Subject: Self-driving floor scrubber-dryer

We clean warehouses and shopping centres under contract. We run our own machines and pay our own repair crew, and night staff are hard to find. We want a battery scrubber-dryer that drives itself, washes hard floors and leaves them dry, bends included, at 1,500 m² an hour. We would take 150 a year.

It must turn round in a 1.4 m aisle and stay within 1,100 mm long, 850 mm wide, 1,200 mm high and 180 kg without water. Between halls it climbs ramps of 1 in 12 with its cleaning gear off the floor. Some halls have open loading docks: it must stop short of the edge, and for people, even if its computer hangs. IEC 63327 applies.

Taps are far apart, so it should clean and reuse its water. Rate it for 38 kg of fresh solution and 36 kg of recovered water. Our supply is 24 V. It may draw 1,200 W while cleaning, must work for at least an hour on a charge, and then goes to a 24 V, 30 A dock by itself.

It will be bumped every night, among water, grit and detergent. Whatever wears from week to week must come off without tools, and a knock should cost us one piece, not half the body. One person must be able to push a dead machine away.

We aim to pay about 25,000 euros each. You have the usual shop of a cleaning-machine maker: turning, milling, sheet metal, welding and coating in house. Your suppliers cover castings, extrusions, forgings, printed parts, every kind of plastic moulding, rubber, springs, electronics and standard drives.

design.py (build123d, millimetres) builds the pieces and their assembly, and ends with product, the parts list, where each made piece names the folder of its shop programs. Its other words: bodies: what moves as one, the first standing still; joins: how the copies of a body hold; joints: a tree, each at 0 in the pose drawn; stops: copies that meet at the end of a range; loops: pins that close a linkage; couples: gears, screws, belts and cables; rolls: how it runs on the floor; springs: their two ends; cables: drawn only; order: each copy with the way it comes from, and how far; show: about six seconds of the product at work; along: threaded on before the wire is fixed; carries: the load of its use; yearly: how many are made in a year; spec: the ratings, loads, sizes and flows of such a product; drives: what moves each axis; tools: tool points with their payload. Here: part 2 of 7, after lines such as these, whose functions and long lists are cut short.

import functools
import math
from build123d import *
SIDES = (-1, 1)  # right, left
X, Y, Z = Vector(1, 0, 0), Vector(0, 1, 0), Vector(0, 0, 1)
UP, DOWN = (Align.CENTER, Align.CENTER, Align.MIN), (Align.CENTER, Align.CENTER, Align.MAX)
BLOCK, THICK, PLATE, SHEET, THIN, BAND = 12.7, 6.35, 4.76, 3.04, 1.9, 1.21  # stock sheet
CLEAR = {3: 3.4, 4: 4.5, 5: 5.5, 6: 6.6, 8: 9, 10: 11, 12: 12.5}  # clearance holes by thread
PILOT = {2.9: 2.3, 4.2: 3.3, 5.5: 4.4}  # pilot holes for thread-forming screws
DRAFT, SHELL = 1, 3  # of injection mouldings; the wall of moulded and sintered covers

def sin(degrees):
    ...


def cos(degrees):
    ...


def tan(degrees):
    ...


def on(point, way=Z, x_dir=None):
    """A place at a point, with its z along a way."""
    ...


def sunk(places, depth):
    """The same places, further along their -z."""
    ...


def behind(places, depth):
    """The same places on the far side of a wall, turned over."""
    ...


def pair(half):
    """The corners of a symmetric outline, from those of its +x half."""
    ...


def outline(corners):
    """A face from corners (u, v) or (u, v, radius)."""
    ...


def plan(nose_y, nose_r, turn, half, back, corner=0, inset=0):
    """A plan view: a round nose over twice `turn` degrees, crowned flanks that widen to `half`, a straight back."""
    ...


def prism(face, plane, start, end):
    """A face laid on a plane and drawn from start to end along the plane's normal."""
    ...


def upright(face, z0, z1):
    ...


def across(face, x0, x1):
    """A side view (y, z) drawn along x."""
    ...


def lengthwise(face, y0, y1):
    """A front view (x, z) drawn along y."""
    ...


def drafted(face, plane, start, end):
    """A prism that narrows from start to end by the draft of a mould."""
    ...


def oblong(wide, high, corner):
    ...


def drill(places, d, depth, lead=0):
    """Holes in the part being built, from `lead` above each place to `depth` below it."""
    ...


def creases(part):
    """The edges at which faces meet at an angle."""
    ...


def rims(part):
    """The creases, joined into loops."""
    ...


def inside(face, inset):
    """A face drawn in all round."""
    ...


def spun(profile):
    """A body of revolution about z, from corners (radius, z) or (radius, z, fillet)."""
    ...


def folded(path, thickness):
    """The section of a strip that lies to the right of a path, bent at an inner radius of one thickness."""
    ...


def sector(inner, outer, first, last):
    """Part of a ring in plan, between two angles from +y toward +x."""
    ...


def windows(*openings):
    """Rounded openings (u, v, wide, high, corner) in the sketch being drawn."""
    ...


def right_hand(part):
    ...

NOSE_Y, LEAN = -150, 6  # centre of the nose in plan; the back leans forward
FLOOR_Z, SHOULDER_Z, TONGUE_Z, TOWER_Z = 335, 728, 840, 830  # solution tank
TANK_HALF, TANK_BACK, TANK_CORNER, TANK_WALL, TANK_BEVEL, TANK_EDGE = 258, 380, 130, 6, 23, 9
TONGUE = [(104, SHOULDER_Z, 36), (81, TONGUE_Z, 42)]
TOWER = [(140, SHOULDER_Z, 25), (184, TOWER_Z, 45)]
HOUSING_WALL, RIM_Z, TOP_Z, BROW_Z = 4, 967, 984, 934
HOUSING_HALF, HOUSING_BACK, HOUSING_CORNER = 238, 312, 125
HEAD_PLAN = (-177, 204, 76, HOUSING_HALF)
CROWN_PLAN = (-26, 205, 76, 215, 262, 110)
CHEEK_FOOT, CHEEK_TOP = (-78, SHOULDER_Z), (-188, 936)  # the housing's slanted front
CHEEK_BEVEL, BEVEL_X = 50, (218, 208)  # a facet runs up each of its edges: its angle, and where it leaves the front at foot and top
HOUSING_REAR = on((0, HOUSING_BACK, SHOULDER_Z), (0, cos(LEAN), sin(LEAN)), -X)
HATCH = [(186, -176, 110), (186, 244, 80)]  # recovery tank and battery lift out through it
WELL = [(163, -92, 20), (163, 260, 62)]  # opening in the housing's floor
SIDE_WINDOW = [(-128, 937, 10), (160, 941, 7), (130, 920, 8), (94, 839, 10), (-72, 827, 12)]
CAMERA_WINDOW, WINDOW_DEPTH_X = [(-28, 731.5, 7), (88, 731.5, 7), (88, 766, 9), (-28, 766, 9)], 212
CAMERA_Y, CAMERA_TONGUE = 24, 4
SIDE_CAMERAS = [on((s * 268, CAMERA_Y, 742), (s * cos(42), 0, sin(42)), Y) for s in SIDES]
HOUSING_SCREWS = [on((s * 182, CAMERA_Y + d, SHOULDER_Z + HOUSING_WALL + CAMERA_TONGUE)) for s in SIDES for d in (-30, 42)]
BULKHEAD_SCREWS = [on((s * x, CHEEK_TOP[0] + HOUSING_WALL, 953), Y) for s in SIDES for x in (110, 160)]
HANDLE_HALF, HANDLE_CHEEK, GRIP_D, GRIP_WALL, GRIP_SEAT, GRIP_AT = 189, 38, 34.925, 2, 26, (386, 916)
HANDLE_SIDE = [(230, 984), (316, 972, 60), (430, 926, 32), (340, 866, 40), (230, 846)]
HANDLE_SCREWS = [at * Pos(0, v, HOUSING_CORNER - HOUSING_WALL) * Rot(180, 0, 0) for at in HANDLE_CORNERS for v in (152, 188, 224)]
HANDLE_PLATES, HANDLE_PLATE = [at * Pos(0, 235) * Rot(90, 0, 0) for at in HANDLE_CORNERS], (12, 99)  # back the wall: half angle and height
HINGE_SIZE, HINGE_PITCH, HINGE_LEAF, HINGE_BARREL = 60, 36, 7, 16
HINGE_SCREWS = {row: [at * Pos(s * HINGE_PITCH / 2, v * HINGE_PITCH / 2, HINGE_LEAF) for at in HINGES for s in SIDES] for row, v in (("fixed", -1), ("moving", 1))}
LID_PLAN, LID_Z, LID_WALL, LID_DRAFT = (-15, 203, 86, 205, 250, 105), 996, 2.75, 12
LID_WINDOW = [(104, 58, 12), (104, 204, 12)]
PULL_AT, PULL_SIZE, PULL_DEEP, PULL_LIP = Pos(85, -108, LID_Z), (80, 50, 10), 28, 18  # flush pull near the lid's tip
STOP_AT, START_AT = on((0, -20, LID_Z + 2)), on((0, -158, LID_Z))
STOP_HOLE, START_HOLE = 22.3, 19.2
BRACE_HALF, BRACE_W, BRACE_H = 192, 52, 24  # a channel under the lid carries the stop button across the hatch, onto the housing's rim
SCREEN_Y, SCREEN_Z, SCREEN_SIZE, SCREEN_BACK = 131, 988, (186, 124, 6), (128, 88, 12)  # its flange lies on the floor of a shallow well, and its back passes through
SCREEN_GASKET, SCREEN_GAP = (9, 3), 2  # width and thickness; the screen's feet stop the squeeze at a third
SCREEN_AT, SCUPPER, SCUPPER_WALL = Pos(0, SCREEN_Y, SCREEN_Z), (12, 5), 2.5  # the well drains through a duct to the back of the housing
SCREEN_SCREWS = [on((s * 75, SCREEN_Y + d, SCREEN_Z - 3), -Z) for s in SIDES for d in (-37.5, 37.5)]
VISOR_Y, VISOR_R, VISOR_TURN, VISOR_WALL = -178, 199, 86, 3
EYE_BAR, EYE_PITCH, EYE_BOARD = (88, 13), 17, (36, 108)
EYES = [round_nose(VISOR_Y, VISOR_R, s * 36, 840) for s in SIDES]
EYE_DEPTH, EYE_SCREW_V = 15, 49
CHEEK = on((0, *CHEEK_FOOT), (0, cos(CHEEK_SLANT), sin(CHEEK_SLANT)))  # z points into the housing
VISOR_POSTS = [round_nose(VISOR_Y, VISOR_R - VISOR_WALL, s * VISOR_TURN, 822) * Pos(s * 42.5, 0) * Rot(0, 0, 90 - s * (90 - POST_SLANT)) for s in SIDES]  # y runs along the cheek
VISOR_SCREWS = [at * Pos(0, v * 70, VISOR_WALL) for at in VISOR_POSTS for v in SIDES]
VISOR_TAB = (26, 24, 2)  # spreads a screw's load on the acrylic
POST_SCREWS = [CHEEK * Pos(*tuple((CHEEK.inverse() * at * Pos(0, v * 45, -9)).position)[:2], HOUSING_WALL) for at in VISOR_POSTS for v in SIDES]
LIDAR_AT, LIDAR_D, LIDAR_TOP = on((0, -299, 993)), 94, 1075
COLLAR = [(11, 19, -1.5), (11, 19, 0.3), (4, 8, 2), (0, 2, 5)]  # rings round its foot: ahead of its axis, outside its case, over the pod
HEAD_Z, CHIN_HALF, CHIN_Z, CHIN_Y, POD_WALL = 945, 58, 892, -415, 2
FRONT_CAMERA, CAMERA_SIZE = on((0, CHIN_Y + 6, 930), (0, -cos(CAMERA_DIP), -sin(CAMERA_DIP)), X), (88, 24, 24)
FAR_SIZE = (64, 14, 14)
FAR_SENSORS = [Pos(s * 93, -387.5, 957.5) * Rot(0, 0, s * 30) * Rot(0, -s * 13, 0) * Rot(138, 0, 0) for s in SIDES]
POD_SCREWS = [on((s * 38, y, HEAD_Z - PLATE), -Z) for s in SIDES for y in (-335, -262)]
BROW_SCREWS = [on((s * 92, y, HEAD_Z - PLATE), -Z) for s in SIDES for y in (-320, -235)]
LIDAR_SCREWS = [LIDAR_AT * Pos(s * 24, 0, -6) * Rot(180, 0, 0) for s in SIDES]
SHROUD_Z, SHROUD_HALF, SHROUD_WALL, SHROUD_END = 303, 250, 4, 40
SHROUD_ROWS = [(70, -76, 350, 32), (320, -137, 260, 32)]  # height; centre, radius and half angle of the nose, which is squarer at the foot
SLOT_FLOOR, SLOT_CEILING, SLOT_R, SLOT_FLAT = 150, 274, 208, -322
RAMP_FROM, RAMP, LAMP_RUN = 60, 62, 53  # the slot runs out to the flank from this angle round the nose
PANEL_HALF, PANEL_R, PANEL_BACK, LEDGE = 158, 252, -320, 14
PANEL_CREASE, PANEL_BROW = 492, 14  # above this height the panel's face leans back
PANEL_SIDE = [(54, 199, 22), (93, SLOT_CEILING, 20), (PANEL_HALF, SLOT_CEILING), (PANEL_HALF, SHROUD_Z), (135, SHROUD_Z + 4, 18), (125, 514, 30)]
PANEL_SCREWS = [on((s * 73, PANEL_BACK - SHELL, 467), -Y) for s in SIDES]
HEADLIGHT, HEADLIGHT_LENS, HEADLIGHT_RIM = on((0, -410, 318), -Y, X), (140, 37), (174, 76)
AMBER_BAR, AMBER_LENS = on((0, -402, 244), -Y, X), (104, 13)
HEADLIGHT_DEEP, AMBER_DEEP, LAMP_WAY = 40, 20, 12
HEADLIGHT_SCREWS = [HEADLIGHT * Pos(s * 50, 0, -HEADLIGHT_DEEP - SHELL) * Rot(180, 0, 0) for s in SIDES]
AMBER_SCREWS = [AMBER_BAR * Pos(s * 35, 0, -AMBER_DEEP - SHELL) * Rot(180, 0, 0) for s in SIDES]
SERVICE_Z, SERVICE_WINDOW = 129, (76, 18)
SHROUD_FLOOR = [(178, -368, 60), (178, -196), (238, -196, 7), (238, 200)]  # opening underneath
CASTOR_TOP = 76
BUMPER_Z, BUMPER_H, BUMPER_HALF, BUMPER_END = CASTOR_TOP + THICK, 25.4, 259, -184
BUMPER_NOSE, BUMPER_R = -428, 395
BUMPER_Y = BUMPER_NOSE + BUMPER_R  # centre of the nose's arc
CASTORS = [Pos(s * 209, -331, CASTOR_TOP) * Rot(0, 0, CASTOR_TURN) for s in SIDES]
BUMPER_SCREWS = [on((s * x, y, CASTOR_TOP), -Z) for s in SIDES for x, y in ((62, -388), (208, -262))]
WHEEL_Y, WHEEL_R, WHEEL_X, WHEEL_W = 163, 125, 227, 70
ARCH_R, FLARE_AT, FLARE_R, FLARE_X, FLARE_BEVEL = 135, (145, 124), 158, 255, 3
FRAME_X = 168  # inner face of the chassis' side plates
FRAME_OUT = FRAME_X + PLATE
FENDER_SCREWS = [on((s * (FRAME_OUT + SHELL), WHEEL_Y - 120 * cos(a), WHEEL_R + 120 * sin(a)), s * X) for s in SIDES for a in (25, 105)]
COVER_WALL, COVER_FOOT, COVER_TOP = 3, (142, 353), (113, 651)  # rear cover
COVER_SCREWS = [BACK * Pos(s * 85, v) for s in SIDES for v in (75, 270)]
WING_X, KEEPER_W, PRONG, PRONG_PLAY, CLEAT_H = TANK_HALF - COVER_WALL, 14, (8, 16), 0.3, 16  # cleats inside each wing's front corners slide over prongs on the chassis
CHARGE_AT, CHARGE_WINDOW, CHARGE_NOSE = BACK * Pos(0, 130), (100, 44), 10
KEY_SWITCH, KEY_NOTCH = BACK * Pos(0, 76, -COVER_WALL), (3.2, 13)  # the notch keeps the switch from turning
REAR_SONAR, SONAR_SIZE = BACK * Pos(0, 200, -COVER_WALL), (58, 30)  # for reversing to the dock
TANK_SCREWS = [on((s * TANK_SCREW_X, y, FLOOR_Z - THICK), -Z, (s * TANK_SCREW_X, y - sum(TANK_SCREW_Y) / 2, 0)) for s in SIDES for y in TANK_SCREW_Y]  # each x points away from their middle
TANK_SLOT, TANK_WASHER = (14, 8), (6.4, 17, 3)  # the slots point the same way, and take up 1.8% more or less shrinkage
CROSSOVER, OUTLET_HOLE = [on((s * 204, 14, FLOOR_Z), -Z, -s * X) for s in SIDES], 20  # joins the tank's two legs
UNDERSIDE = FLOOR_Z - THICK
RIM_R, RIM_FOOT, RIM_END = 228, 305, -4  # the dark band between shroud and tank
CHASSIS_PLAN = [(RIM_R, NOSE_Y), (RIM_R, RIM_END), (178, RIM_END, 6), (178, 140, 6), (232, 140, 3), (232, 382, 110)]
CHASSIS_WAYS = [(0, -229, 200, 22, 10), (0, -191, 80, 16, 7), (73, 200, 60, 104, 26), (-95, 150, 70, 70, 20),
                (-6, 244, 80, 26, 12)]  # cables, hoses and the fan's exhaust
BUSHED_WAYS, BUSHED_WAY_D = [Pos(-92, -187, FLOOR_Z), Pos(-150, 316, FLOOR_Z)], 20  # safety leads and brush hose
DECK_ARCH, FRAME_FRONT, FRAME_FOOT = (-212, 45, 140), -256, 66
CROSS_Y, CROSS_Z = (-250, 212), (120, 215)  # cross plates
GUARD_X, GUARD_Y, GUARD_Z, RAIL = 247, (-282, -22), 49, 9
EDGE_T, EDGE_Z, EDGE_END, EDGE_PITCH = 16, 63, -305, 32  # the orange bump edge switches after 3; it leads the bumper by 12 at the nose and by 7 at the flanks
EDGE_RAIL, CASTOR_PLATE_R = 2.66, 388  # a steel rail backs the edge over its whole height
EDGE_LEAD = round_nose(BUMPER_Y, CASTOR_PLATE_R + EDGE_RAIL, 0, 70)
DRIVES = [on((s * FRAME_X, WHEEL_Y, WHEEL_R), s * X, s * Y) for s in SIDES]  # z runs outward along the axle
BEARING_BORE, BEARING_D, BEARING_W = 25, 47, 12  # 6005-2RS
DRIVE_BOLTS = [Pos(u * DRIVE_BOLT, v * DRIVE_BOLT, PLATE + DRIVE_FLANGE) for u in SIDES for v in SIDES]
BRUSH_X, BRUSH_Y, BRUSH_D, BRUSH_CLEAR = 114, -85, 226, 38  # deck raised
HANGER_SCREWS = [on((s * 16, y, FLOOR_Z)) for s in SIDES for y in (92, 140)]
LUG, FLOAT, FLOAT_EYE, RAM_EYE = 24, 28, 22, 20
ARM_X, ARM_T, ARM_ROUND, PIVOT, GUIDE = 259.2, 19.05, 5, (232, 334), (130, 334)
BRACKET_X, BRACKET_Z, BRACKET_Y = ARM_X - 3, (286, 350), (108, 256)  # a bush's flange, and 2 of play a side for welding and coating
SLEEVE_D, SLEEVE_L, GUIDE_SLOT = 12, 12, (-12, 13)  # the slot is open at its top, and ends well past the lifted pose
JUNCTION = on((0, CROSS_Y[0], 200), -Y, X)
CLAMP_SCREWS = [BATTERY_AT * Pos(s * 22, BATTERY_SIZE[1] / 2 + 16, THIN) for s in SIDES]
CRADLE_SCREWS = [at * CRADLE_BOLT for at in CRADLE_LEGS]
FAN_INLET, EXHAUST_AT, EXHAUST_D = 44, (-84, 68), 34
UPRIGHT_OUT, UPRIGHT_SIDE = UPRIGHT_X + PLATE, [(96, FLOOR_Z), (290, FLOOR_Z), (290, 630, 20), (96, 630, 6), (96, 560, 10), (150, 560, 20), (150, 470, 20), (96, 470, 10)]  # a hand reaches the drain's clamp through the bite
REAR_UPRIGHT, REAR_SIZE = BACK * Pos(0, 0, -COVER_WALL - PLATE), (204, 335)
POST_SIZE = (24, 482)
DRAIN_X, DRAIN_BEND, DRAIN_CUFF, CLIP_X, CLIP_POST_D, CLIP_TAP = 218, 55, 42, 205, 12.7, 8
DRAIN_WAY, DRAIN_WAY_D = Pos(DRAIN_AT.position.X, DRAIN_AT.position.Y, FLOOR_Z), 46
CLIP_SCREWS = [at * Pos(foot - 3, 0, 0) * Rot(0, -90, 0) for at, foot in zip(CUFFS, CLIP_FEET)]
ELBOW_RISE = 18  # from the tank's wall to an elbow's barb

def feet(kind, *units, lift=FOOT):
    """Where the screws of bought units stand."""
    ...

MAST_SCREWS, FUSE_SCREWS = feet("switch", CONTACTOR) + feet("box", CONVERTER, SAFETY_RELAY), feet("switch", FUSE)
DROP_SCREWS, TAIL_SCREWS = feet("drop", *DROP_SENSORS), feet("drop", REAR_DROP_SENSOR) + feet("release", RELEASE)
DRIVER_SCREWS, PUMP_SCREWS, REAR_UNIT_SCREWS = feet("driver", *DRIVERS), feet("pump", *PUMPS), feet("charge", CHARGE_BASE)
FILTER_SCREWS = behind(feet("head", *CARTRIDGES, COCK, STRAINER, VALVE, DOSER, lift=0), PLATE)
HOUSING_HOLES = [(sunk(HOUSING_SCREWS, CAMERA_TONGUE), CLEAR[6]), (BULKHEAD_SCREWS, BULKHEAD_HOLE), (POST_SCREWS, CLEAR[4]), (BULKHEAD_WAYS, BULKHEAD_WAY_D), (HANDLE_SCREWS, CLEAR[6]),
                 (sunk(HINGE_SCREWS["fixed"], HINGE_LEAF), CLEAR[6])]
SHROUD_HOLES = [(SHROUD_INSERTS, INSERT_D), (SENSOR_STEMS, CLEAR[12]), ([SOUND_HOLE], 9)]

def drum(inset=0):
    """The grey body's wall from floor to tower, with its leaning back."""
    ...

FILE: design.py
@functools.cache
def head_body(inset=0):
    """The dark upper drum, which housing and brows share."""
    with BuildPart() as body:
        add(upright(plan(*HEAD_PLAN, 450, inset=inset), SHOULDER_Z - 10, RIM_Z - 0.6 * inset))
        split(bisect_by=Plane(HOUSING_REAR).offset(-inset), keep=Keep.BOTTOM)
        fillet(body.faces().sort_by(Axis.Y)[-1].edges().filter_by(Axis.X, reverse=True), HOUSING_CORNER - inset)
        loft([body.faces().sort_by(Axis.Z)[-1], Pos(0, 0, TOP_Z - inset) * plan(*CROWN_PLAN, inset=0.3 * inset)], ruled=True)
        fillet([e for e in creases(body.part) if e.center().Z > BROW_Z], 8 - inset)
    return body.part


@functools.cache
def housing_body(inset=0):
    seat = [(y - 2, z + (z > SHOULDER_Z), r + (2 if z > SHOULDER_Z else -2)) for y, z, r in TOWER]
    side = outline([CHEEK_FOOT, (*CHEEK_TOP, 14), (CHEEK_TOP[0], 1010), (450, 1010), (450, TOWER_Z + 1), *seat[::-1]])
    foot, top = Vector(BEVEL_X[0], *CHEEK_FOOT), Vector(BEVEL_X[1], *CHEEK_TOP)
    bevel = prism(oblong(700, 120, 0), Plane(on(top, Plane(CHEEK).z_dir, top - foot) * Rot(180 + CHEEK_BEVEL, 0, 0)), -inset, 60)
    with BuildPart() as body:
        add(head_body(inset))
        add(across(inside(side, inset), -300, 300), mode=Mode.INTERSECT)
        add([bevel, bevel.mirror(Plane.YZ)], mode=Mode.SUBTRACT)
        fillet(creases(body.part), 6 - inset)
    return body.part


def make_housing():
    with BuildPart() as housing:
        add(housing_body())
        add(housing_body(HOUSING_WALL), mode=Mode.SUBTRACT)
        windows = [across(outline(w), s * WINDOW_DEPTH_X, s * 260) for s in SIDES for w in (SIDE_WINDOW, CAMERA_WINDOW)]
        add([upright(outline(pair(HATCH)), 970, 1000), upright(outline(pair(WELL)), 700, 850), *windows], mode=Mode.SUBTRACT)
        add([at * Solid.make_cylinder(d / 2, 8, Plane.XY.offset(-7)) for places, d in HOUSING_HOLES for at in places], mode=Mode.SUBTRACT)
    return housing.part


def slot_core():
    """What the scanner slot leaves standing, in plan: a flattened nose, and a ramp out to each flank."""
    radius, flat = SLOT_R, SLOT_FLAT
    shoulder = (math.sqrt(radius ** 2 - (flat - NOSE_Y) ** 2), flat)
    foot = (radius * sin(RAMP_FROM), NOSE_Y - radius * cos(RAMP_FROM))
    toe = (foot[0] + 130 * sin(RAMP), foot[1] + 130 * cos(RAMP))
    with BuildSketch() as core:
        with BuildLine():
            Line((0, flat), shoulder)
            RadiusArc(shoulder, foot, -radius)
            Polyline(foot, toe, (toe[0], 0), (0, 0))
            mirror(about=Plane.YZ)
        make_face()
        for s in SIDES:
            for x, y in (shoulder, foot):
                fillet(core.vertices().sort_by_distance((s * x, y, 0))[0], 30)
    return core.sketch.face()


def shroud_drum(inset=0):
    return Solid.make_loft([(Pos(0, 0, z) * plan(*nose, SHROUD_HALF, 250, inset=inset)).outer_wire() for z, *nose in SHROUD_ROWS], ruled=True)


@functools.cache
def shroud_body(inset=0):
    nose_z = BUMPER_Z + BUMPER_H
    side = outline([(-500, nose_z), (BUMPER_END + 8, nose_z, 10), (BUMPER_END + 26, BUMPER_Z + 1, 14), (140, BUMPER_Z + 1, 16), (140, SHROUD_Z, 16), (-500, SHROUD_Z)])
    with BuildPart() as slot:
        add(upright(outline(pair([(320, -500), (320, -130)])), SLOT_FLOOR - inset, SLOT_CEILING + inset))
        add(upright(inside(slot_core(), inset), 0, 400), mode=Mode.SUBTRACT)
        fillet([e for e in creases(slot.part) if abs(e.center().X) < 270 and -400 < e.center().Y < -145], 12 + inset)
    with BuildPart() as body:
        add(shroud_drum(inset))
        add(across(inside(side, inset), -300, 300), mode=Mode.INTERSECT)
        add(slot.part, mode=Mode.SUBTRACT)
        for rim in rims(body.part):
            fillet(rim.edges(), 8 - inset)
    return body.part


def panel_gap():
    """Where the shroud's upper lip is cut away for the front panel, in plan."""
    with BuildSketch() as gap:
        add(outline(pair([(PANEL_HALF + 1, -450), (PANEL_HALF + 1, -250)])))
        add(inside(slot_core(), -LEDGE), mode=Mode.SUBTRACT)
        fillet(gap.vertices().group_by(Axis.Y)[-1], 4)
    return gap.sketch.face()


def shroud_top_opening():
    with BuildSketch() as opening:
        with Locations((0, NOSE_Y)):
            Circle(SLOT_R + LEDGE)
        add(outline(pair([(SLOT_R + LEDGE, NOSE_Y), (SLOT_R + LEDGE, 200)])))
        add(outline(pair([(PANEL_HALF + 1, -450), (PANEL_HALF + 1, -250)])))
    return opening.sketch.face()


def wheel_arch():
    """What is cut off the shroud's tail, from the side."""
    y, z = FLARE_AT
    with BuildSketch() as arch:
        with Locations(FLARE_AT):
            Circle(FLARE_R - 6)
        add(outline([(y - FLARE_R + 6, 40), (330, 40), (330, 340), (SHROUD_END, 340), (SHROUD_END, z), (y - FLARE_R + 6, z)]))
    return arch.sketch.face()


def service_window(grow=0):
    return outline(pair([(SERVICE_WINDOW[0] / 2 + grow, SERVICE_Z + s * (SERVICE_WINDOW[1] / 2 + grow), 7 + grow) for s in SIDES]))


def make_shroud():
    with BuildPart() as shroud:
        add(shroud_body())
        add(shroud_body(SHROUD_WALL), mode=Mode.SUBTRACT)
        add(across(wheel_arch(), -300, 300), mode=Mode.SUBTRACT)
        add(upright(shroud_top_opening(), SLOT_CEILING + 10, 320), mode=Mode.SUBTRACT)
        add(upright(panel_gap(), SLOT_CEILING - 8, 320), mode=Mode.SUBTRACT)
        add([upright(outline(pair(SHROUD_FLOOR)), 60, 118), lengthwise(service_window(), -450, -405)], mode=Mode.SUBTRACT)
        add([at * Solid.make_cylinder(d / 2, 8, Plane.XY.offset(-7)) for places, d in SHROUD_HOLES for at in places], mode=Mode.SUBTRACT)
    return shroud.part


def nose_drum(radius):
    return Pos(0, NOSE_Y, 150) * Solid.make_cylinder(radius, 400)


def panel_pockets(grow=0):
    """The recesses for lamps and screws, which open toward the front."""
    lamps = [(HEADLIGHT, oblong(HEADLIGHT_RIM[0] + 2.6, HEADLIGHT_RIM[1] + 2.6, 25), HEADLIGHT_DEEP), (AMBER_BAR, oblong(AMBER_LENS[0] + 5.8, AMBER_LENS[1] + 5.8, 8.5), AMBER_DEEP)]
    screws = [at * Pos(0, 0, -grow) * Solid.make_cone(6.5 + grow, 6.5 + grow + 90 * tan(DRAFT), 90) for at in PANEL_SCREWS]
    return [drafted(inside(face, -grow), Plane(at), 9, -deep - grow) for at, face, deep in lamps] + screws


def panel_body(inset=0):
    """The front panel, filled, and drawn on behind its rim."""
    r, crease = PANEL_R - inset, PANEL_CREASE - inset * tan(PANEL_BROW / 2)
    skin = [(0, 150), (r, 150), (r, crease, 20 - inset), (r - 60 * tan(PANEL_BROW), crease + 60), (0, crease + 60)]
    with BuildPart() as body:
        add(drafted(inside(outline(pair(PANEL_SIDE)), inset), Plane.XZ, 305, 410) & (Pos(0, NOSE_Y) * spun(skin)))
        fillet([e for e in creases(body.part) if e.center().Y < -305.5 and abs(e.center().X) < PANEL_HALF - 8], 6 - inset)
        add(panel_pockets(inset), mode=Mode.SUBTRACT)
    return body.part


def behind_panel(grow):
    """What lies behind the panel's rim, less the screw posts that reach into it."""
    with BuildPart() as room:
        add(upright(outline(pair([(260, -318), (260, -200)])), 150, 550))
        add(nose_drum(RIM_R + 1) & upright(outline(pair([(260, SLOT_FLAT - LEDGE - 1), (260, -250)])), 150, 550))
        add(panel_pockets(grow), mode=Mode.SUBTRACT)
    return room.part


def make_front_panel():
    with BuildPart() as panel:
        add(panel_body())
        add(panel_body(SHELL), mode=Mode.SUBTRACT)
        add(behind_panel(SHELL), mode=Mode.SUBTRACT)
        drill(sunk([HEADLIGHT], HEADLIGHT_DEEP) + sunk([AMBER_BAR], AMBER_DEEP), LAMP_WAY, SHELL)
        drill(PANEL_SCREWS, CLEAR[6], SHELL)
        drill(HEADLIGHT_SCREWS + AMBER_SCREWS, CLEAR[4], SHELL)
    return panel.part


def nose_plate(half, radius, corner, back):
    """The squarer plan of bumper and castor plate."""
    y = BUMPER_Y - math.sqrt(radius ** 2 - half ** 2)
    with BuildSketch() as sketch:
        with BuildLine():
            ThreePointArc((-half, y), (0, BUMPER_Y - radius), (half, y))
            Polyline((half, y), (half, back), (-half, back), (-half, y))
        make_face()
        fillet(sketch.vertices().group_by(Axis.Y)[0], corner)
    return sketch.sketch.face()


BUMPER_INSIDE, BUMPER_ROUND, BUMPER_RAKE = [(186, -322, 20), (186, -204, 20), (232, -150)], 8, 35  # its ends slant like the shroud's step, and flare to clear the deck
BUMPER_HEEL = BUMPER_END + BUMPER_H * tan(BUMPER_RAKE)
BUMPER_NOTCHES = [Pos(at.position.X, at.position.Y) * Rot(0, 0, s * 42) for s, at in zip(SIDES, CASTORS)]  # open from each castor's nut toward -y


def make_bumper():
    with BuildPart() as bumper:
        add(upright(nose_plate(BUMPER_HALF, BUMPER_R, 30, BUMPER_HEEL + 1), BUMPER_Z, BUMPER_Z + BUMPER_H))
        fillet([e for e in bumper.edges().group_by(Axis.Z)[-1] if e.center().Y < BUMPER_END], BUMPER_ROUND)
        split(bisect_by=Plane(on((0, BUMPER_HEEL, BUMPER_Z), (0, cos(BUMPER_RAKE), sin(BUMPER_RAKE)))), keep=Keep.BOTTOM)
        with BuildSketch(Plane.XY.offset(BUMPER_Z)):
            add(outline(pair(BUMPER_INSIDE)))
            with Locations(*BUMPER_NOTCHES):
                add(outline(pair([(15, 14, 12), (32, -70)])))
            with Locations(*[(at.position.X, at.position.Y) for at in BUMPER_SCREWS]):
                Circle(CLEAR[6] / 2)
        extrude(amount=BUMPER_H, mode=Mode.SUBTRACT)
    return bumper.part


def arch_face(centre, radius):
    """An arch from the side: round over the top, on two straight legs."""
    y, z = centre
    with BuildSketch() as arch:
        with BuildLine():
            ThreePointArc((y + radius, z), (y, z + radius), (y - radius, z))
            Polyline((y - radius, z), (y - radius, 0), (y + radius, 0), (y + radius, z))
        make_face()
    return arch.sketch.face()


def wheel_room(grow=0):
    return drafted(arch_face((WHEEL_Y, WHEEL_R), ARCH_R + grow), Plane.YZ, FLARE_X, FRAME_OUT)


@functools.cache
def make_fender_left():
    foot, heel = BUMPER_Z + 1, WHEEL_R - 6
    with BuildPart() as fender:
        add(across(arch_face(FLARE_AT, FLARE_R), SHROUD_HALF + 0.3, FLARE_X))
        chamfer(fender.faces().sort_by(Axis.X)[-1].edges(), FLARE_BEVEL)
        add(wheel_room(3.6) & across(arch_face(FLARE_AT, 200), FRAME_OUT, SHROUD_HALF + 1))
        add(wheel_room(), mode=Mode.SUBTRACT)
        for at in FENDER_SCREWS[2:]:
            inward = (Vector(at.position.X, WHEEL_Y, WHEEL_R) - at.position).normalized()
            with BuildSketch(Plane(at.position, inward, X)):
                Rectangle(14.5, 26, align=(Align.MAX, Align.CENTER))
                Circle(13)
            extrude(amount=-SHELL)
        add(drafted(outline([(-100, foot), (WHEEL_Y, foot), (WHEEL_Y, heel), (400, heel), (400, 400), (-100, 400)]), Plane.YZ, FLARE_X + 1, FRAME_OUT - 1), mode=Mode.INTERSECT)
        drill(FENDER_SCREWS[2:], CLEAR[5], SHELL)
    return fender.part


def make_fender_right():
    return right_hand(make_fender_left())


def make_rear_cover():
    rise = COVER_TOP[1] + (450 - COVER_TOP[0]) * tan(LEAN)
    side = across(outline([(*COVER_FOOT, 6), (*COVER_TOP, 22), (450, rise), (450, COVER_FOOT[1])]), -300, 300)
    skin = [face & side for face in drum().faces().filter_by(Plane.XY, reverse=True) if face.bounding_box().max.Y > COVER_FOOT[0]]
    with BuildPart() as cover:
        add([Solid.thicken(face, -COVER_WALL) for face in skin])
        with BuildSketch(Plane(CHARGE_AT)):
            RectangleRounded(CHARGE_WINDOW[0] + 2, CHARGE_WINDOW[1] + 2, 7)
            with Locations((0, (CHARGE_AT.inverse() * REAR_SONAR).position.Y)):
                SlotOverall(SONAR_SIZE[0] + 2, SONAR_SIZE[1] + 2)
        extrude(amount=-5, mode=Mode.SUBTRACT)
        drill(COVER_SCREWS, CLEAR[5], 5)
        drill([KEY_SWITCH], 33, 1, 5)
    return cover.part


def make_cover_cleat():
    """Glued inside a wing; its finger points forward, and hooks behind the keeper's prong."""
    face, root = WING_X - PRONG[0] - 2 * PRONG_PLAY, KEEPER_W + PRONG[1] + 2
    with BuildPart() as cleat:
        add(upright(outline([(WING_X, root), (WING_X, root + 30), (WING_X - 4, root + 30), (face - 6, root + 6, 6), (face - 6, KEEPER_W + 2, 1), (face - 2.5, KEEPER_W + 2), (face, KEEPER_W + 8), (face, root, 1)]),
                    -CLEAT_H / 2, CLEAT_H / 2))
    return cleat.part


def clip(at, wall):
    """A snap hook on a cover: z outward, y toward the window's edge. Its barb of 0.4 has a lead of 20 degrees and a return face of 45."""
    return prism(outline([(-0.2, 0.5), (-0.2, -wall + 0.1), (0.4, -wall - 0.5), (0.4, -wall - 1), (-0.7, -wall - 4), (-1.2, -wall - 4), (-1.2, 0.5)]), Plane(at * Location(Plane.YZ)), -4, 4)


def on_flank(s, y, z):
    """A place on the crowned part of the housing's flank; z points outward and y up."""
    nose_y, nose_r, turn, half = HEAD_PLAN
    crown = (half - nose_r * sin(turn)) / (1 - sin(turn))
    angle = math.degrees(math.asin((nose_y + (crown - nose_r) * cos(turn) - y) / crown))
    return on((s * (half - crown + crown * cos(angle)), y, z), (s * cos(angle), -sin(angle), 0), (sin(angle), s * cos(angle), 0))


STRAPS, STRAP_SPAN, STRAP_W, STRAP_DEEP = [on_flank(s, 15, 886) for s in SIDES], 136, 20, 24  # draw the side inserts into their windows
STRAP_SCREWS = behind([at * Pos(0, s * 25) for at in STRAPS for s in SIDES], STRAP_DEEP + THIN)


@functools.cache
def make_side_insert_left():
    flank = lambda out: upright(plan(*HEAD_PLAN, 450, inset=-out), 800, 960)
    seats = sunk(STRAP_SCREWS[2:], THIN)
    with BuildPart() as insert:
        add(across(inside(outline(SIDE_WINDOW), -3), 190, 260) & flank(1.7))
        add(flank(0), mode=Mode.SUBTRACT)
        add((across(inside(outline(SIDE_WINDOW), 0.4), 190, 260) & flank(1)) - flank(-1.3))
        with Locations(*sunk(seats, STRAP_DEEP)):
            Cone(8, 5.5, STRAP_DEEP, align=UP)
        drill(seats, PILOT[4.2], 16)
    return insert.part


def make_insert_strap():
    half, wall = STRAP_SPAN / 2, HOUSING_WALL + 0.05
    with BuildPart() as strap:
        add(across(folded([(-half, -wall), (-half, -STRAP_DEEP), (half, -STRAP_DEEP), (half, -wall)], THIN), -STRAP_W / 2, STRAP_W / 2))
        drill([STRAPS[1].inverse() * at for at in STRAP_SCREWS[2:]], CLEAR[4], THIN)
    return strap.part


def make_side_insert_right():
    return right_hand(make_side_insert_left())


def make_service_cover():
    with BuildPart() as cover:
        add(lengthwise(service_window(4), -450, -400) & shroud_drum(-1.7))
        add(shroud_drum(-0.1), mode=Mode.SUBTRACT)
        add(lengthwise(Pos(SERVICE_WINDOW[0] / 2 + 4, SERVICE_Z) * oblong(6, 9, 1), -450, -400), mode=Mode.SUBTRACT)  # pry notch
        for s in SIDES:
            z = SERVICE_Z + s * SERVICE_WINDOW[1] / 2
            y = (shroud_drum() & Edge.make_line((0, -500, z), (0, 0, z))).bounding_box().min.Y
            add(clip(on((0, y, z), -Y, s * X), SHROUD_WALL + 0.3))
    return cover.part


def cheek_y(z):
    """The housing's slanted front at a height."""
    return CHEEK_FOOT[0] + (CHEEK_TOP[0] - CHEEK_FOOT[0]) * (z - CHEEK_FOOT[1]) / (CHEEK_TOP[1] - CHEEK_FOOT[1])


def visor_plan(inset=0):
    radius = VISOR_R - inset
    x, y = radius * sin(VISOR_TURN), VISOR_Y - radius * cos(VISOR_TURN)
    tail = (x + 150 * cos(VISOR_TURN), y + 150 * sin(VISOR_TURN))
    with BuildSketch() as sketch:
        with BuildLine():
            ThreePointArc((-x, y), (0, VISOR_Y - radius), (x, y))
            Polyline((x, y), tail, (-tail[0], tail[1]), (-x, y))
        make_face()
    return sketch.sketch.face()


def eye_bars(grow=0):
    with BuildSketch() as bars:
        with Locations(*[(s * EYE_PITCH / 2, 0) for s in SIDES]):
            SlotOverall(EYE_BAR[0] + 2 * grow, EYE_BAR[1] + 2 * grow, rotation=90)
    return bars.sketch.faces()

def make_visor():
    top, foot, gap = BROW_Z - 0.5, SHOULDER_Z + 1, 3
    tongue = [(TONGUE[0][0] + gap, foot, TONGUE[0][2] - 1), (TONGUE[1][0] + gap, TONGUE_Z + 1.5, TONGUE[1][2] + 2)]
    cuts = [lengthwise(outline(pair([(160, 700), (160, foot), *tongue])), -450, -250),
            lengthwise(outline(pair([(CHIN_HALF + 2, CHIN_Z - 1, 15), (CHIN_HALF + 2, 960)])), -450, -250),
            across(outline([(cheek_y(700) - 1.5, 700), (cheek_y(960) - 1.5, 960), (50, 960), (50, 700)]), -250, 250),
            *[prism(bar, Plane(at), -10, 10) for at in EYES for bar in eye_bars(0.4)]]
    skin = [f for f in upright(visor_plan(), foot, top).faces().filter_by(Plane.XY, reverse=True) if f.center().Y < -80]
    with BuildPart() as visor:
        add([Solid.thicken(f, -VISOR_WALL) for face in skin for f in face.cut(*cuts).faces()])
        drill(VISOR_SCREWS, CLEAR[4], 5, 1)
    return visor.part


def make_visor_tab():
    with BuildPart() as tab:
        with BuildSketch():
            RectangleRounded(*VISOR_TAB[:2], 8)
            Circle(CLEAR[4] / 2, mode=Mode.SUBTRACT)
        extrude(amount=VISOR_TAB[2])
    return tab.part


def make_eye_lens():
    with BuildPart() as lens:
        with Locations((0, 0, -EYE_DEPTH)):
            Box(EYE_BOARD[0], EYE_BOARD[1], EYE_DEPTH, align=UP)
        with Locations((0, 0, -VISOR_R)):
            Cylinder(VISOR_R - VISOR_WALL - 0.1, 200, rotation=(90, 0, 0), mode=Mode.INTERSECT)
        add([upright(bar, -6, 0.3) for bar in eye_bars()])
        with Locations((0, 0, -EYE_DEPTH)):
            Box(EYE_BOARD[0] - 5, EYE_BAR[0], 9, align=UP, mode=Mode.SUBTRACT)
        drill([on((0, s * EYE_SCREW_V, -EYE_DEPTH), -Z) for s in SIDES], PILOT[2.9], 9.5)
    return lens.part


def make_visor_post():
    """Screwed to the housing's slanted front; the visor lies on its z = 0."""
    local = VISOR_POSTS[1].inverse()
    with BuildPart() as post:
        with Locations((10, 0, 0)):
            Box(32, 156, 16, align=DOWN)
        split(bisect_by=Plane(local * CHEEK), keep=Keep.BOTTOM)
        drill([local * at for at in sunk(VISOR_SCREWS[2:], VISOR_WALL)], PILOT[4.2], 12)
        drill([local * at for at in sunk(POST_SCREWS[2:], HOUSING_WALL)], PILOT[4.2], 14, 1)
    return post.part


@functools.cache
def make_brow_left():
    rear = CHEEK_TOP[0]
    with BuildPart() as brow:
        add(head_body() & upright(outline([(CHIN_HALF + 0.4, -450), (260, -450), (260, rear), (0.3, rear), (0.3, -243), (CHIN_HALF + 0.4, -243)]), BROW_Z, 1000))
        with BuildPart(mode=Mode.SUBTRACT):  # the room inside, less the lip over the visor, the rear wall and the screw posts
            add(head_body(SHELL) & upright(outline([(-1, -450), (260, -450), (260, rear - SHELL), (-1, rear - SHELL)]), BROW_Z + SHELL, 1000))
            add(upright(plan(*HEAD_PLAN, 450, inset=8), 900, HEAD_Z + 0.5))
            with Locations(*behind(BROW_SCREWS[2:], PLATE)):
                Cylinder(5.5, 50, align=UP, mode=Mode.SUBTRACT)
            with Locations(*behind(BULKHEAD_SCREWS[2:], HOUSING_WALL)):
                Cylinder(5.5, 17, align=UP, mode=Mode.SUBTRACT)
        add(upright(outline([(-1, rear - 5), (84, rear - 5), (84, rear + 1), (-1, rear + 1)]), 900, 974), mode=Mode.SUBTRACT)  # cable way
        drill(sunk(BROW_SCREWS[2:], PLATE), PILOT[4.2], 14)
        drill(sunk(BULKHEAD_SCREWS[2:], HOUSING_WALL), PILOT[4.2], 15)
    return brow.part


def make_brow_right():
    return right_hand(make_brow_left())


def pod_plan(front, half, inset=0):
    with BuildSketch() as sketch:
        with BuildLine():
            corner = (half - inset, front + 57 + inset * 0.3)
            ThreePointArc((-corner[0], corner[1]), (0, front + inset), corner)
            Polyline(corner, (half + 3 - inset, -326 - inset * 0.4), (60, -244 - inset * 0.1), (-60, -244 - inset * 0.1), (-half - 3 + inset, -326 - inset * 0.4), (-corner[0], corner[1]))
        make_face()
        fillet(sketch.vertices(), 12)
    return sketch.sketch.face()


def camera_pocket(at, lead):
    with BuildPart() as pocket:
        with BuildSketch(Plane(at).offset(lead)):
            RectangleRounded(CAMERA_SIZE[0] + 0.8, CAMERA_SIZE[1] + 0.8, 8.4)
        extrude(amount=-lead - CAMERA_SIZE[2])
        with Locations(*camera_screws(at)):
            Cylinder(3.5, 25, align=UP)
            Cylinder(CLEAR[3] / 2, 4, align=DOWN)
    return pocket.part


def camera_screws(at):
    return behind([at * Pos(s * 22.5, 0) for s in SIDES], CAMERA_SIZE[2] + 3)


def pod_body(inset=0):
    """The pod, filled; with an inset, the room in it, which opens downward behind the chin."""
    deck = LIDAR_AT.position.Z
    rows = ((CHIN_Z - 2, CHIN_Y + 2, 128, 0), (950, CHIN_Y, 128, 0), (981, CHIN_Y - 10, 132, 0), (987 - 0.6 * inset, CHIN_Y - 10, 132, 3), (deck - inset, CHIN_Y - 10, 132, 16))
    back = [(-358, CHIN_Z), (-358, HEAD_Z), (-200, HEAD_Z)] if not inset else [(-200, CHIN_Z)]
    with BuildPart() as body:
        loft([Pos(0, 0, z) * inside(pod_plan(*row), inset) for z, *row in rows], ruled=True)
        add(lengthwise(inside(outline(pair([(CHIN_HALF, CHIN_Z, 14), (CHIN_HALF, HEAD_Z), (140, 967), (140, 1010)])), inset), -450, -200), mode=Mode.INTERSECT)
        add(across(inside(outline([(-450, 1010), (-450, 935), (-382, CHIN_Z, 8), *back, (-200, 1010)]), inset), -150, 150), mode=Mode.INTERSECT)
    return body.part


def make_pod():
    deck = LIDAR_AT.position.Z
    with BuildPart() as pod:
        add(pod_body())
        with BuildPart(mode=Mode.SUBTRACT):  # the room inside, less the cases of camera and sensors, the lidar's pad and the screw posts
            add(pod_body(POD_WALL))
            add(prism(oblong(CAMERA_SIZE[0] + 5, CAMERA_SIZE[1] + 5, 10), Plane(FRONT_CAMERA), -CAMERA_SIZE[2] - 3, 20), mode=Mode.SUBTRACT)
            add([at * upright(oblong(FAR_SIZE[0] + 5, FAR_SIZE[1] + 5, 6), -FAR_SIZE[2] - POD_WALL, 10) for at in FAR_SENSORS], mode=Mode.SUBTRACT)
            add(Pos(0, LIDAR_AT.position.Y) * upright(oblong(84, 24, 8), deck - 6, deck), mode=Mode.SUBTRACT)
            with Locations(*behind(POD_SCREWS, PLATE)):
                Cylinder(5, 50, align=UP, mode=Mode.SUBTRACT)
        for s in SIDES:
            add((Pos(0, -0.3, 0.3) * head_body()) & across(outline([(-450, 930), (-200, 930), (-200, 1010), (-450, 1010)]), s * (CHIN_HALF - POD_WALL - 1), s * 200), mode=Mode.SUBTRACT)
        with BuildPart():  # the lidar's collar, which blends out toward the nose
            loft([Pos(0, LIDAR_AT.position.Y - ahead, deck + z) * Face(Wire.make_circle(LIDAR_D / 2 + out)) for ahead, out, z in COLLAR], ruled=True)
            drill([LIDAR_AT], LIDAR_D + 1, 2, 10)
        add([at * upright(oblong(FAR_SIZE[0] + 0.6, FAR_SIZE[1] + 0.6, 4.3), -FAR_SIZE[2], 10) for at in FAR_SENSORS], mode=Mode.SUBTRACT)
        drill(sunk(FAR_SENSORS, FAR_SIZE[2]), 10, POD_WALL + 1)
        add(lengthwise(outline(pair([(12, HEAD_Z - 1), (12, 972, 8)])), -255, -230), mode=Mode.SUBTRACT)  # cable way
        add(camera_pocket(FRONT_CAMERA, 20), mode=Mode.SUBTRACT)
        drill([FRONT_CAMERA], 12, 30)
        drill([LIDAR_AT], 16, 8)
        drill(LIDAR_SCREWS, CLEAR[4], 7)
        drill(sunk(POD_SCREWS, PLATE), PILOT[4.2], 14)
    return pod.part


@functools.cache
def make_camera_bracket_left():
    floor = SHOULDER_Z + HOUSING_WALL
    seat = [(TANK_HALF - TANK_BEVEL + 2, SHOULDER_Z + 0.6), (TANK_HALF + 1, SHOULDER_Z - TANK_BEVEL + 1.6)]
    with BuildPart() as bracket:
        add(lengthwise(outline([(225, SHOULDER_Z + 0.6), *seat, (281, 706, 3), (281, 725, 7), (266, 740, 12), (250, 742, 12), (241, 753, 5), (225, 753)]), CAMERA_Y - 74, CAMERA_Y + 72))
        add(upright(outline([(220, CAMERA_Y - 73), (281, CAMERA_Y - 60, 9), (281, CAMERA_Y + 60, 9), (220, CAMERA_Y + 71)]), 700, 770), mode=Mode.INTERSECT)
        add(upright(plan(*HEAD_PLAN, 450, inset=-0.4), 700, 770), mode=Mode.SUBTRACT)
        add(upright(outline([(220, CAMERA_Y - 48, 0), (262, CAMERA_Y - 48, 6), (262, CAMERA_Y + 56, 6), (220, CAMERA_Y + 56)]), 741, 770), mode=Mode.SUBTRACT)
        add(upright(outline([(168, CAMERA_Y - 43, 6), (242, CAMERA_Y - 43), (242, CAMERA_Y + 56), (168, CAMERA_Y + 56, 6)]), floor, floor + CAMERA_TONGUE))
        add(camera_pocket(SIDE_CAMERAS[1], 20), mode=Mode.SUBTRACT)
        drill(HOUSING_SCREWS[2:], CLEAR[6], 5)
    return bracket.part


def make_camera_bracket_right():
    return right_hand(make_camera_bracket_left())


def handle_body(inset=0):
    with BuildPart() as body:
        add(across(inside(outline(HANDLE_SIDE), inset), HANDLE_HALF - HANDLE_CHEEK + inset, HANDLE_HALF - inset))
        fillet([e for e in creases(body.part) if e.center().Y > HANDLE_SIDE[0][0] + inset + 1], 12 - inset)
    return body.part


def handle_bracket(clip_seats):
    socket = on((HANDLE_HALF - HANDLE_CHEEK, *GRIP_AT), -X)
    with BuildPart() as bracket:
        add(handle_body())
        with BuildPart(mode=Mode.SUBTRACT):  # the room inside, less the grip's socket and the screw posts
            add(handle_body(SHELL))
            drill([socket], GRIP_D + 2 * SHELL, GRIP_SEAT + SHELL)
            drill(HANDLE_SCREWS[:3], 14, 70)
            for seat in clip_seats:
                drill([seat], 11, 18)
        add(head_body(), mode=Mode.SUBTRACT)
        add(upright(outline(pair([(200, 200), (200, 268)])), RIM_Z + 2, 1000), mode=Mode.SUBTRACT)
        drill([socket], GRIP_D + 0.3, GRIP_SEAT)
        drill(sunk(HANDLE_SCREWS[:3], HOUSING_WALL), PILOT[5.5], 20, 1)
        for seat in clip_seats:
            drill([seat], PILOT[4.2], 15)
    return bracket.part


def make_handle_bracket_left():
    return handle_bracket(sunk(CLIP_SCREWS[1:], 3))


def make_handle_bracket_right():
    return right_hand(handle_bracket([]))


def make_handle_plate():
    """Rolled to the inside of the housing's corner, whose axis is z."""
    (turn, high), radius = HANDLE_PLATE, HOUSING_CORNER - HOUSING_WALL
    with BuildPart() as plate:
        add(upright(sector(radius - SHEET, radius, -turn, turn), 0, high))
        drill([HANDLE_PLATES[0].inverse() * at for at in HANDLE_SCREWS[:3]], CLEAR[6], 1, SHEET + 1)
    return plate.part


GRIP_HALF = HANDLE_HALF - HANDLE_CHEEK + GRIP_SEAT - 0.3


def make_grip():
    with BuildPart() as grip:
        with BuildSketch(Plane.YZ):
            Circle(GRIP_D / 2)
            Circle(GRIP_D / 2 - GRIP_WALL, mode=Mode.SUBTRACT)
        extrude(amount=GRIP_HALF, both=True)
    return grip.part


def lid_body(inset=0, foot=TOP_Z + 0.12):
    """The lid's outside, or with an inset the tool that it is formed over."""
    top, side = LID_Z - inset, inset / cos(LID_DRAFT)
    with BuildPart() as body:
        loft([Pos(0, 0, z) * plan(*LID_PLAN, inset=side + (z - TOP_Z) * tan(LID_DRAFT)) for z in (foot, top)], ruled=True)
        fillet(body.edges().group_by(Axis.Z)[-1], 7 - inset)
    return body.part


def pull_window():
    return Pos(PULL_AT.position.X, PULL_AT.position.Y) * inside(oblong(*PULL_SIZE), -0.4)


def make_lid_pull():
    """A cup for four fingers, which hook under its front lip."""
    wide, long, corner = PULL_SIZE
    with BuildPart() as pull:
        add(upright(oblong(wide + 12, long + 12, corner + 6), 0, 2))
        chamfer(pull.edges().group_by(Axis.Z)[-1], 1)
        add(upright(oblong(*PULL_SIZE), -PULL_DEEP, 0))
        add(upright(inside(oblong(*PULL_SIZE), 2), 2 - PULL_DEEP, -2), mode=Mode.SUBTRACT)
        add(Pos(0, PULL_LIP / 2) * upright(oblong(wide - 4, long - 4 - PULL_LIP, corner - 2), -2, 2), mode=Mode.SUBTRACT)
    return pull.part


def scupper_slot():
    half = SCUPPER[0] / 2 + SCUPPER_WALL + 0.6
    return outline(pair([(half, LID_WINDOW[1][1] - 14, 6), (half, LID_PLAN[4] + 14, 6)]))


def make_lid():
    with BuildPart() as lid:
        add(lid_body())
        add(lid_body(LID_WALL, TOP_Z - 2), mode=Mode.SUBTRACT)
        add([upright(window, TOP_Z, 1010) for window in (outline(pair(LID_WINDOW)), pull_window(), scupper_slot())], mode=Mode.SUBTRACT)
        drill([STOP_AT], STOP_HOLE, 8)
        drill([START_AT], START_HOLE, 8)
    return lid.part


def make_lid_brace():
    """Its web lies under the lid at z = 0; the ends of its flanges are cut back, and stand on the hatch's rim."""
    half, clear, rim = BRACE_W / 2, HATCH[0][0] - 8, TOP_Z + 0.12 - LID_Z + LID_WALL
    with BuildPart() as brace:
        add(across(folded([(-half, -BRACE_H), (-half, 0), (half, 0), (half, -BRACE_H)], THIN), -BRACE_HALF, BRACE_HALF))
        add(lengthwise(outline(pair([(clear - 30, -BRACE_H), (clear, rim), (BRACE_HALF, rim), (BRACE_HALF, 0)])), -half, half), mode=Mode.INTERSECT)
        drill([Pos()], STOP_HOLE, THIN)
    return brace.part


def make_screen_gasket():
    wide, long = SCREEN_SIZE[0] - 2, SCREEN_SIZE[1] - 2
    with BuildPart() as gasket:
        with BuildSketch():
            RectangleRounded(wide, long, 6)
            RectangleRounded(wide - 2 * SCREEN_GASKET[0], long - 2 * SCREEN_GASKET[0], 4, mode=Mode.SUBTRACT)
        extrude(amount=SCREEN_GASKET[1])
    return gasket.part


def make_console():
    well = outline(pair(LID_WINDOW))
    with BuildPart() as console:
        add(upright(outline(pair([(118, -48, 30), (132, 226, 40)])), LID_Z, LID_Z + 2))
        chamfer(console.edges().group_by(Axis.Z)[-1], 1)
        tail = [(LID_WINDOW[1][1] - 4, LID_Z), (252, LID_Z), (252, TOP_Z + 1.5), (264, TOP_Z + 1.5), (295, 965), (295, 1000), (240, 1004, 20), (LID_WINDOW[1][1] - 4, 1004, 2)]
        with BuildPart():  # the raised back, which carries the hinges
            add(across(outline(tail), -100, 100))
            split(bisect_by=Plane(HOUSING_REAR), keep=Keep.BOTTOM)
            add(lengthwise(outline(pair([(112, 960), (100, LID_Z + 2), (76, 1004.5, 10)])), 150, 300), mode=Mode.INTERSECT)
        add(upright(inside(well, 0.6), SCREEN_Z - 3, LID_Z + 1))
        add(lengthwise(outline(pair([(SCUPPER[0] / 2 + SCUPPER_WALL, z) for z in (SCREEN_Z - SCUPPER_WALL, LID_Z + 1)])), LID_WINDOW[1][1] - 4, 254))
        add(upright(inside(well, 4), SCREEN_Z, 1020), mode=Mode.SUBTRACT)
        add(lengthwise(outline(pair([(SCUPPER[0] / 2, SCREEN_Z), (SCUPPER[0] / 2, SCREEN_Z + SCUPPER[1], 2)])), LID_WINDOW[1][1] - 6, 300), mode=Mode.SUBTRACT)
        add(SCREEN_AT * upright(oblong(SCREEN_BACK[0] + 2, SCREEN_BACK[1] + 2, 7), -4, 0), mode=Mode.SUBTRACT)
        drill([STOP_AT], STOP_HOLE, 3)
        drill(SCREEN_SCREWS, CLEAR[4], 4)
        drill(sunk(HINGE_SCREWS["moving"], HINGE_LEAF), PILOT[5.5], 13, 1)
    return console.part


# ---------------------------------------------------------------- chassis: laser-cut steel, MIG welded in a jig
def make_chassis_plate():
    with BuildPart() as plate:
        with BuildSketch(Plane.XY.offset(UNDERSIDE)):
            with Locations((0, NOSE_Y)):
                Circle(RIM_R)
            add(outline(pair(CHASSIS_PLAN)))
            with Locations((0, PANEL_BACK)):
                Rectangle(2 * RIM_R, RIM_R, align=(Align.CENTER, Align.MAX), mode=Mode.SUBTRACT)
            windows(*CHASSIS_WAYS)
        extrude(amount=THICK)
        with BuildSketch(*TANK_SCREWS):
            SlotOverall(*TANK_SLOT)
        extrude(amount=-THICK, mode=Mode.SUBTRACT)
        drill(HANGER_SCREWS, CLEAR[6], THICK)
        drill(CLAMP_SCREWS + CRADLE_SCREWS, 6, 12)
        drill(PUMP_SCREWS + FUSE_SCREWS + TAIL_SCREWS, 4, 12)
        drill(BUSHED_WAYS, BUSHED_WAY_D, THICK)
        drill([Pos(*EXHAUST_AT, FLOOR_Z)], EXHAUST_D + 12, THICK)
        drill([DRAIN_WAY], DRAIN_WAY_D, THICK)
    return plate.part


def make_side_plate():
    front, rear, arch = DECK_ARCH
    slot = BEARING_D + 0.4  # the gearbox's pilot comes up this slot
    with BuildPart() as plate:
        with BuildSketch(Plane.YZ):
            add(outline([(FRAME_FRONT, UNDERSIDE), (340, UNDERSIDE), (340, 262, 20), (226, FRAME_FOOT, 20), (rear, FRAME_FOOT, 10), (rear, arch, 25), (front, arch, 25),
                         (front, BUMPER_Z), (-310, BUMPER_Z), (-310, 100, 8), (FRAME_FRONT, 136, 20)]))
            with Locations((WHEEL_Y, WHEEL_R - 50)):
                SlotCenterToCenter(100, slot, rotation=90, mode=Mode.SUBTRACT)
            windows((BRUSH_Y, 232, 200, 110, 25))
        extrude(amount=PLATE)
        drill([Pos(-FRAME_X) * DRIVES[1] * at for at in DRIVE_BOLTS], CLEAR[6], 20)
        drill([Pos(-FRAME_X) * at for at in FENDER_SCREWS[2:]], 5, 12)
        drill([on((PLATE, CROSSOVER[1].position.Y, FLOOR_Z - ELBOW_RISE), X)], 15, PLATE)
    return plate.part


def castor_plan(grow=0):
    return nose_plate(GUARD_X + grow, CASTOR_PLATE_R + grow, 24 + grow, GUARD_Y[1] - 8)


def make_castor_plate():
    with BuildPart() as plate:
        with BuildSketch(Plane.XY.offset(CASTOR_TOP)):
            add(castor_plan())
            add(outline(pair([(GUARD_X - RAIL, DECK_ARCH[0], 30), (GUARD_X - RAIL, 0)])), mode=Mode.SUBTRACT)
            windows((0, -312, 250, 84, 25))
        extrude(amount=THICK)
        drill(CASTORS, 10.5, 0, THICK)
        drill(BUMPER_SCREWS, CLEAR[6], THICK)
        drill(DROP_SCREWS, 4, 12)
    return plate.part


def edge_plan(inner, outer):
    """A band round the castor plate's nose, between two distances from its rim."""
    return ((castor_plan(outer) - castor_plan(inner)) & outline(pair([(300, -500), (300, EDGE_END)]))).face()


def make_edge_rail():
    with BuildPart() as rail:
        add(upright(edge_plan(0, EDGE_RAIL), EDGE_Z, BUMPER_Z))
        drill([EDGE_LEAD], 6, EDGE_RAIL + 1, 1)
    return rail.part


def make_guard():
    with BuildPart() as guard:
        add(across(outline([(GUARD_Y[0], BUMPER_Z), (GUARD_Y[1], BUMPER_Z), (GUARD_Y[1], GUARD_Z, 14), (GUARD_Y[0] + 6, GUARD_Z, 6)]), 0, PLATE))
    return guard.part


def make_rim():
    with BuildPart() as rim:
        with BuildSketch(Plane.XY.offset(RIM_FOOT)):
            with Locations((0, NOSE_Y)):
                add(sector(RIM_R - SHEET, RIM_R, 90, 144))
            add(outline([(RIM_R - SHEET, NOSE_Y), (RIM_R, NOSE_Y), (RIM_R, RIM_END), (RIM_R - SHEET, RIM_END)]))
        extrude(amount=UNDERSIDE - RIM_FOOT)
    return rim.part


def make_front_cross_plate():
    with BuildPart() as plate:
        with BuildSketch(Plane.XZ.offset(-CROSS_Y[0])):
            add(outline(pair([(FRAME_X, BUMPER_Z), (FRAME_X, UNDERSIDE)])))
            windows((0, 278, 250, 56, 20), (0, 128, 250, 44, 20))
        extrude(amount=-PLATE)
        drill(feet("junction", JUNCTION), 4, 10)
    return plate.part


def make_rear_cross_plate():
    with BuildPart() as plate:
        with BuildSketch(Plane.XZ.offset(-CROSS_Y[1])):
            add(outline(pair([(FRAME_X, z) for z in CROSS_Z])))
            windows(*[(s * 92, sum(CROSS_Z) / 2, 90, 40, 18) for s in SIDES])
        extrude(amount=-PLATE)
    return plate.part


def make_actuator_lug():
    """The pin at the origin; the foot lies toward +z."""
    with BuildPart() as lug:
        with BuildSketch(Plane.YZ):
            Circle(RAM_EYE / 2)
            add(outline(pair([(RAM_EYE / 2, 0), (14, LUG)])))
            Circle(6.1 / 2, mode=Mode.SUBTRACT)
        extrude(amount=THICK / 2, both=True)
    return lug.part


@functools.cache
def make_pivot_bracket_left():
    with BuildPart() as bracket:
        add(lengthwise(folded([(BRACKET_X, BRACKET_Z[1]), (BRACKET_X, BRACKET_Z[0]), (FRAME_OUT, BRACKET_Z[0])], PLATE), *BRACKET_Y))
        fillet(bracket.edges().filter_by(Axis.X).group_by(Axis.Z)[-1], 10)
        with BuildSketch(Plane.YZ.offset(BRACKET_X)):
            with Locations(PIVOT):
                Circle(14 / 2)  # seat of the bush
            SlotArc(Pos(*PIVOT) * Edge.make_circle(PIVOT[0] - GUIDE[0], start_angle=180 + GUIDE_SLOT[0], end_angle=180 + GUIDE_SLOT[1]), SLEEVE_D + 0.6)
        extrude(amount=-PLATE, mode=Mode.SUBTRACT)
    return bracket.part


def make_pivot_bracket_right():
    return right_hand(make_pivot_bracket_left())


def make_panel_post():
    with BuildPart() as post:
        add(lengthwise(outline(pair([(POST_SIZE[0] / 2, FLOOR_Z), (POST_SIZE[0] / 2, POST_SIZE[1], 8)])), PANEL_BACK, PANEL_BACK + THICK))
        drill([Pos(-PANEL_SCREWS[1].position.X) * PANEL_SCREWS[1]], 6, 10)
    return post.part


def make_side_upright():
    with BuildPart() as upright_plate:
        add(across(outline(UPRIGHT_SIDE), 0, PLATE))
        drill([on((0, at.position.Y, at.position.Z), -X) for at in FILTER_SCREWS[:10]], CLEAR[4], PLATE)
    return upright_plate.part


def make_clip_post():
    """Stands out from a side upright; the hose's clip lies on its z = 0."""
    with BuildPart() as post:
        Cylinder(CLIP_POST_D / 2, CLIP_X - UPRIGHT_OUT, align=DOWN)
        drill([Pos()], 4, CLIP_TAP)
        drill([Pos()], 3.3, CLIP_TAP + 3)
    return post.part


def make_cover_keeper():
    """Stands out from a side upright; the wing lies on its prong, whose tip is tapered to find the cleat."""
    out, tip = WING_X - PRONG_PLAY, KEEPER_W + PRONG[1]
    with BuildPart() as keeper:
        add(upright(outline([(UPRIGHT_OUT, 0), (out, 0, 4), (out, tip - 6), (out - 2, tip), (out - PRONG[0] + 2, tip), (out - PRONG[0], tip - 6), (out - PRONG[0], KEEPER_W, 1), (UPRIGHT_OUT, KEEPER_W)]), -PLATE / 2, PLATE / 2))
    return keeper.part


def make_rear_upright():
    """Drawn upright, on the leaning back's own axes."""
    foot, local = (COVER_WALL + PLATE) * tan(LEAN), REAR_UPRIGHT.inverse()
    with BuildPart() as plate:
        with BuildSketch():
            add(outline(pair([(REAR_SIZE[0] / 2, foot), (REAR_SIZE[0] / 2, REAR_SIZE[1], 20)])))
            windows((0, (local * CHARGE_AT).position.Y, CHARGE_WINDOW[0] + 2, CHARGE_WINDOW[1] + 2, 7))
            with Locations((0, (local * KEY_SWITCH).position.Y)):
                Circle(STOP_HOLE / 2, mode=Mode.SUBTRACT)
                Rectangle(*KEY_NOTCH, align=(Align.CENTER, Align.MIN), mode=Mode.SUBTRACT)
        extrude(amount=PLATE)
        drill([local * at for at in COVER_SCREWS], 5, 10)
        drill([local * at for at in REAR_UNIT_SCREWS], 4, 10)
        drill([local * REAR_SONAR], CLEAR[12], PLATE)
    return plate.part
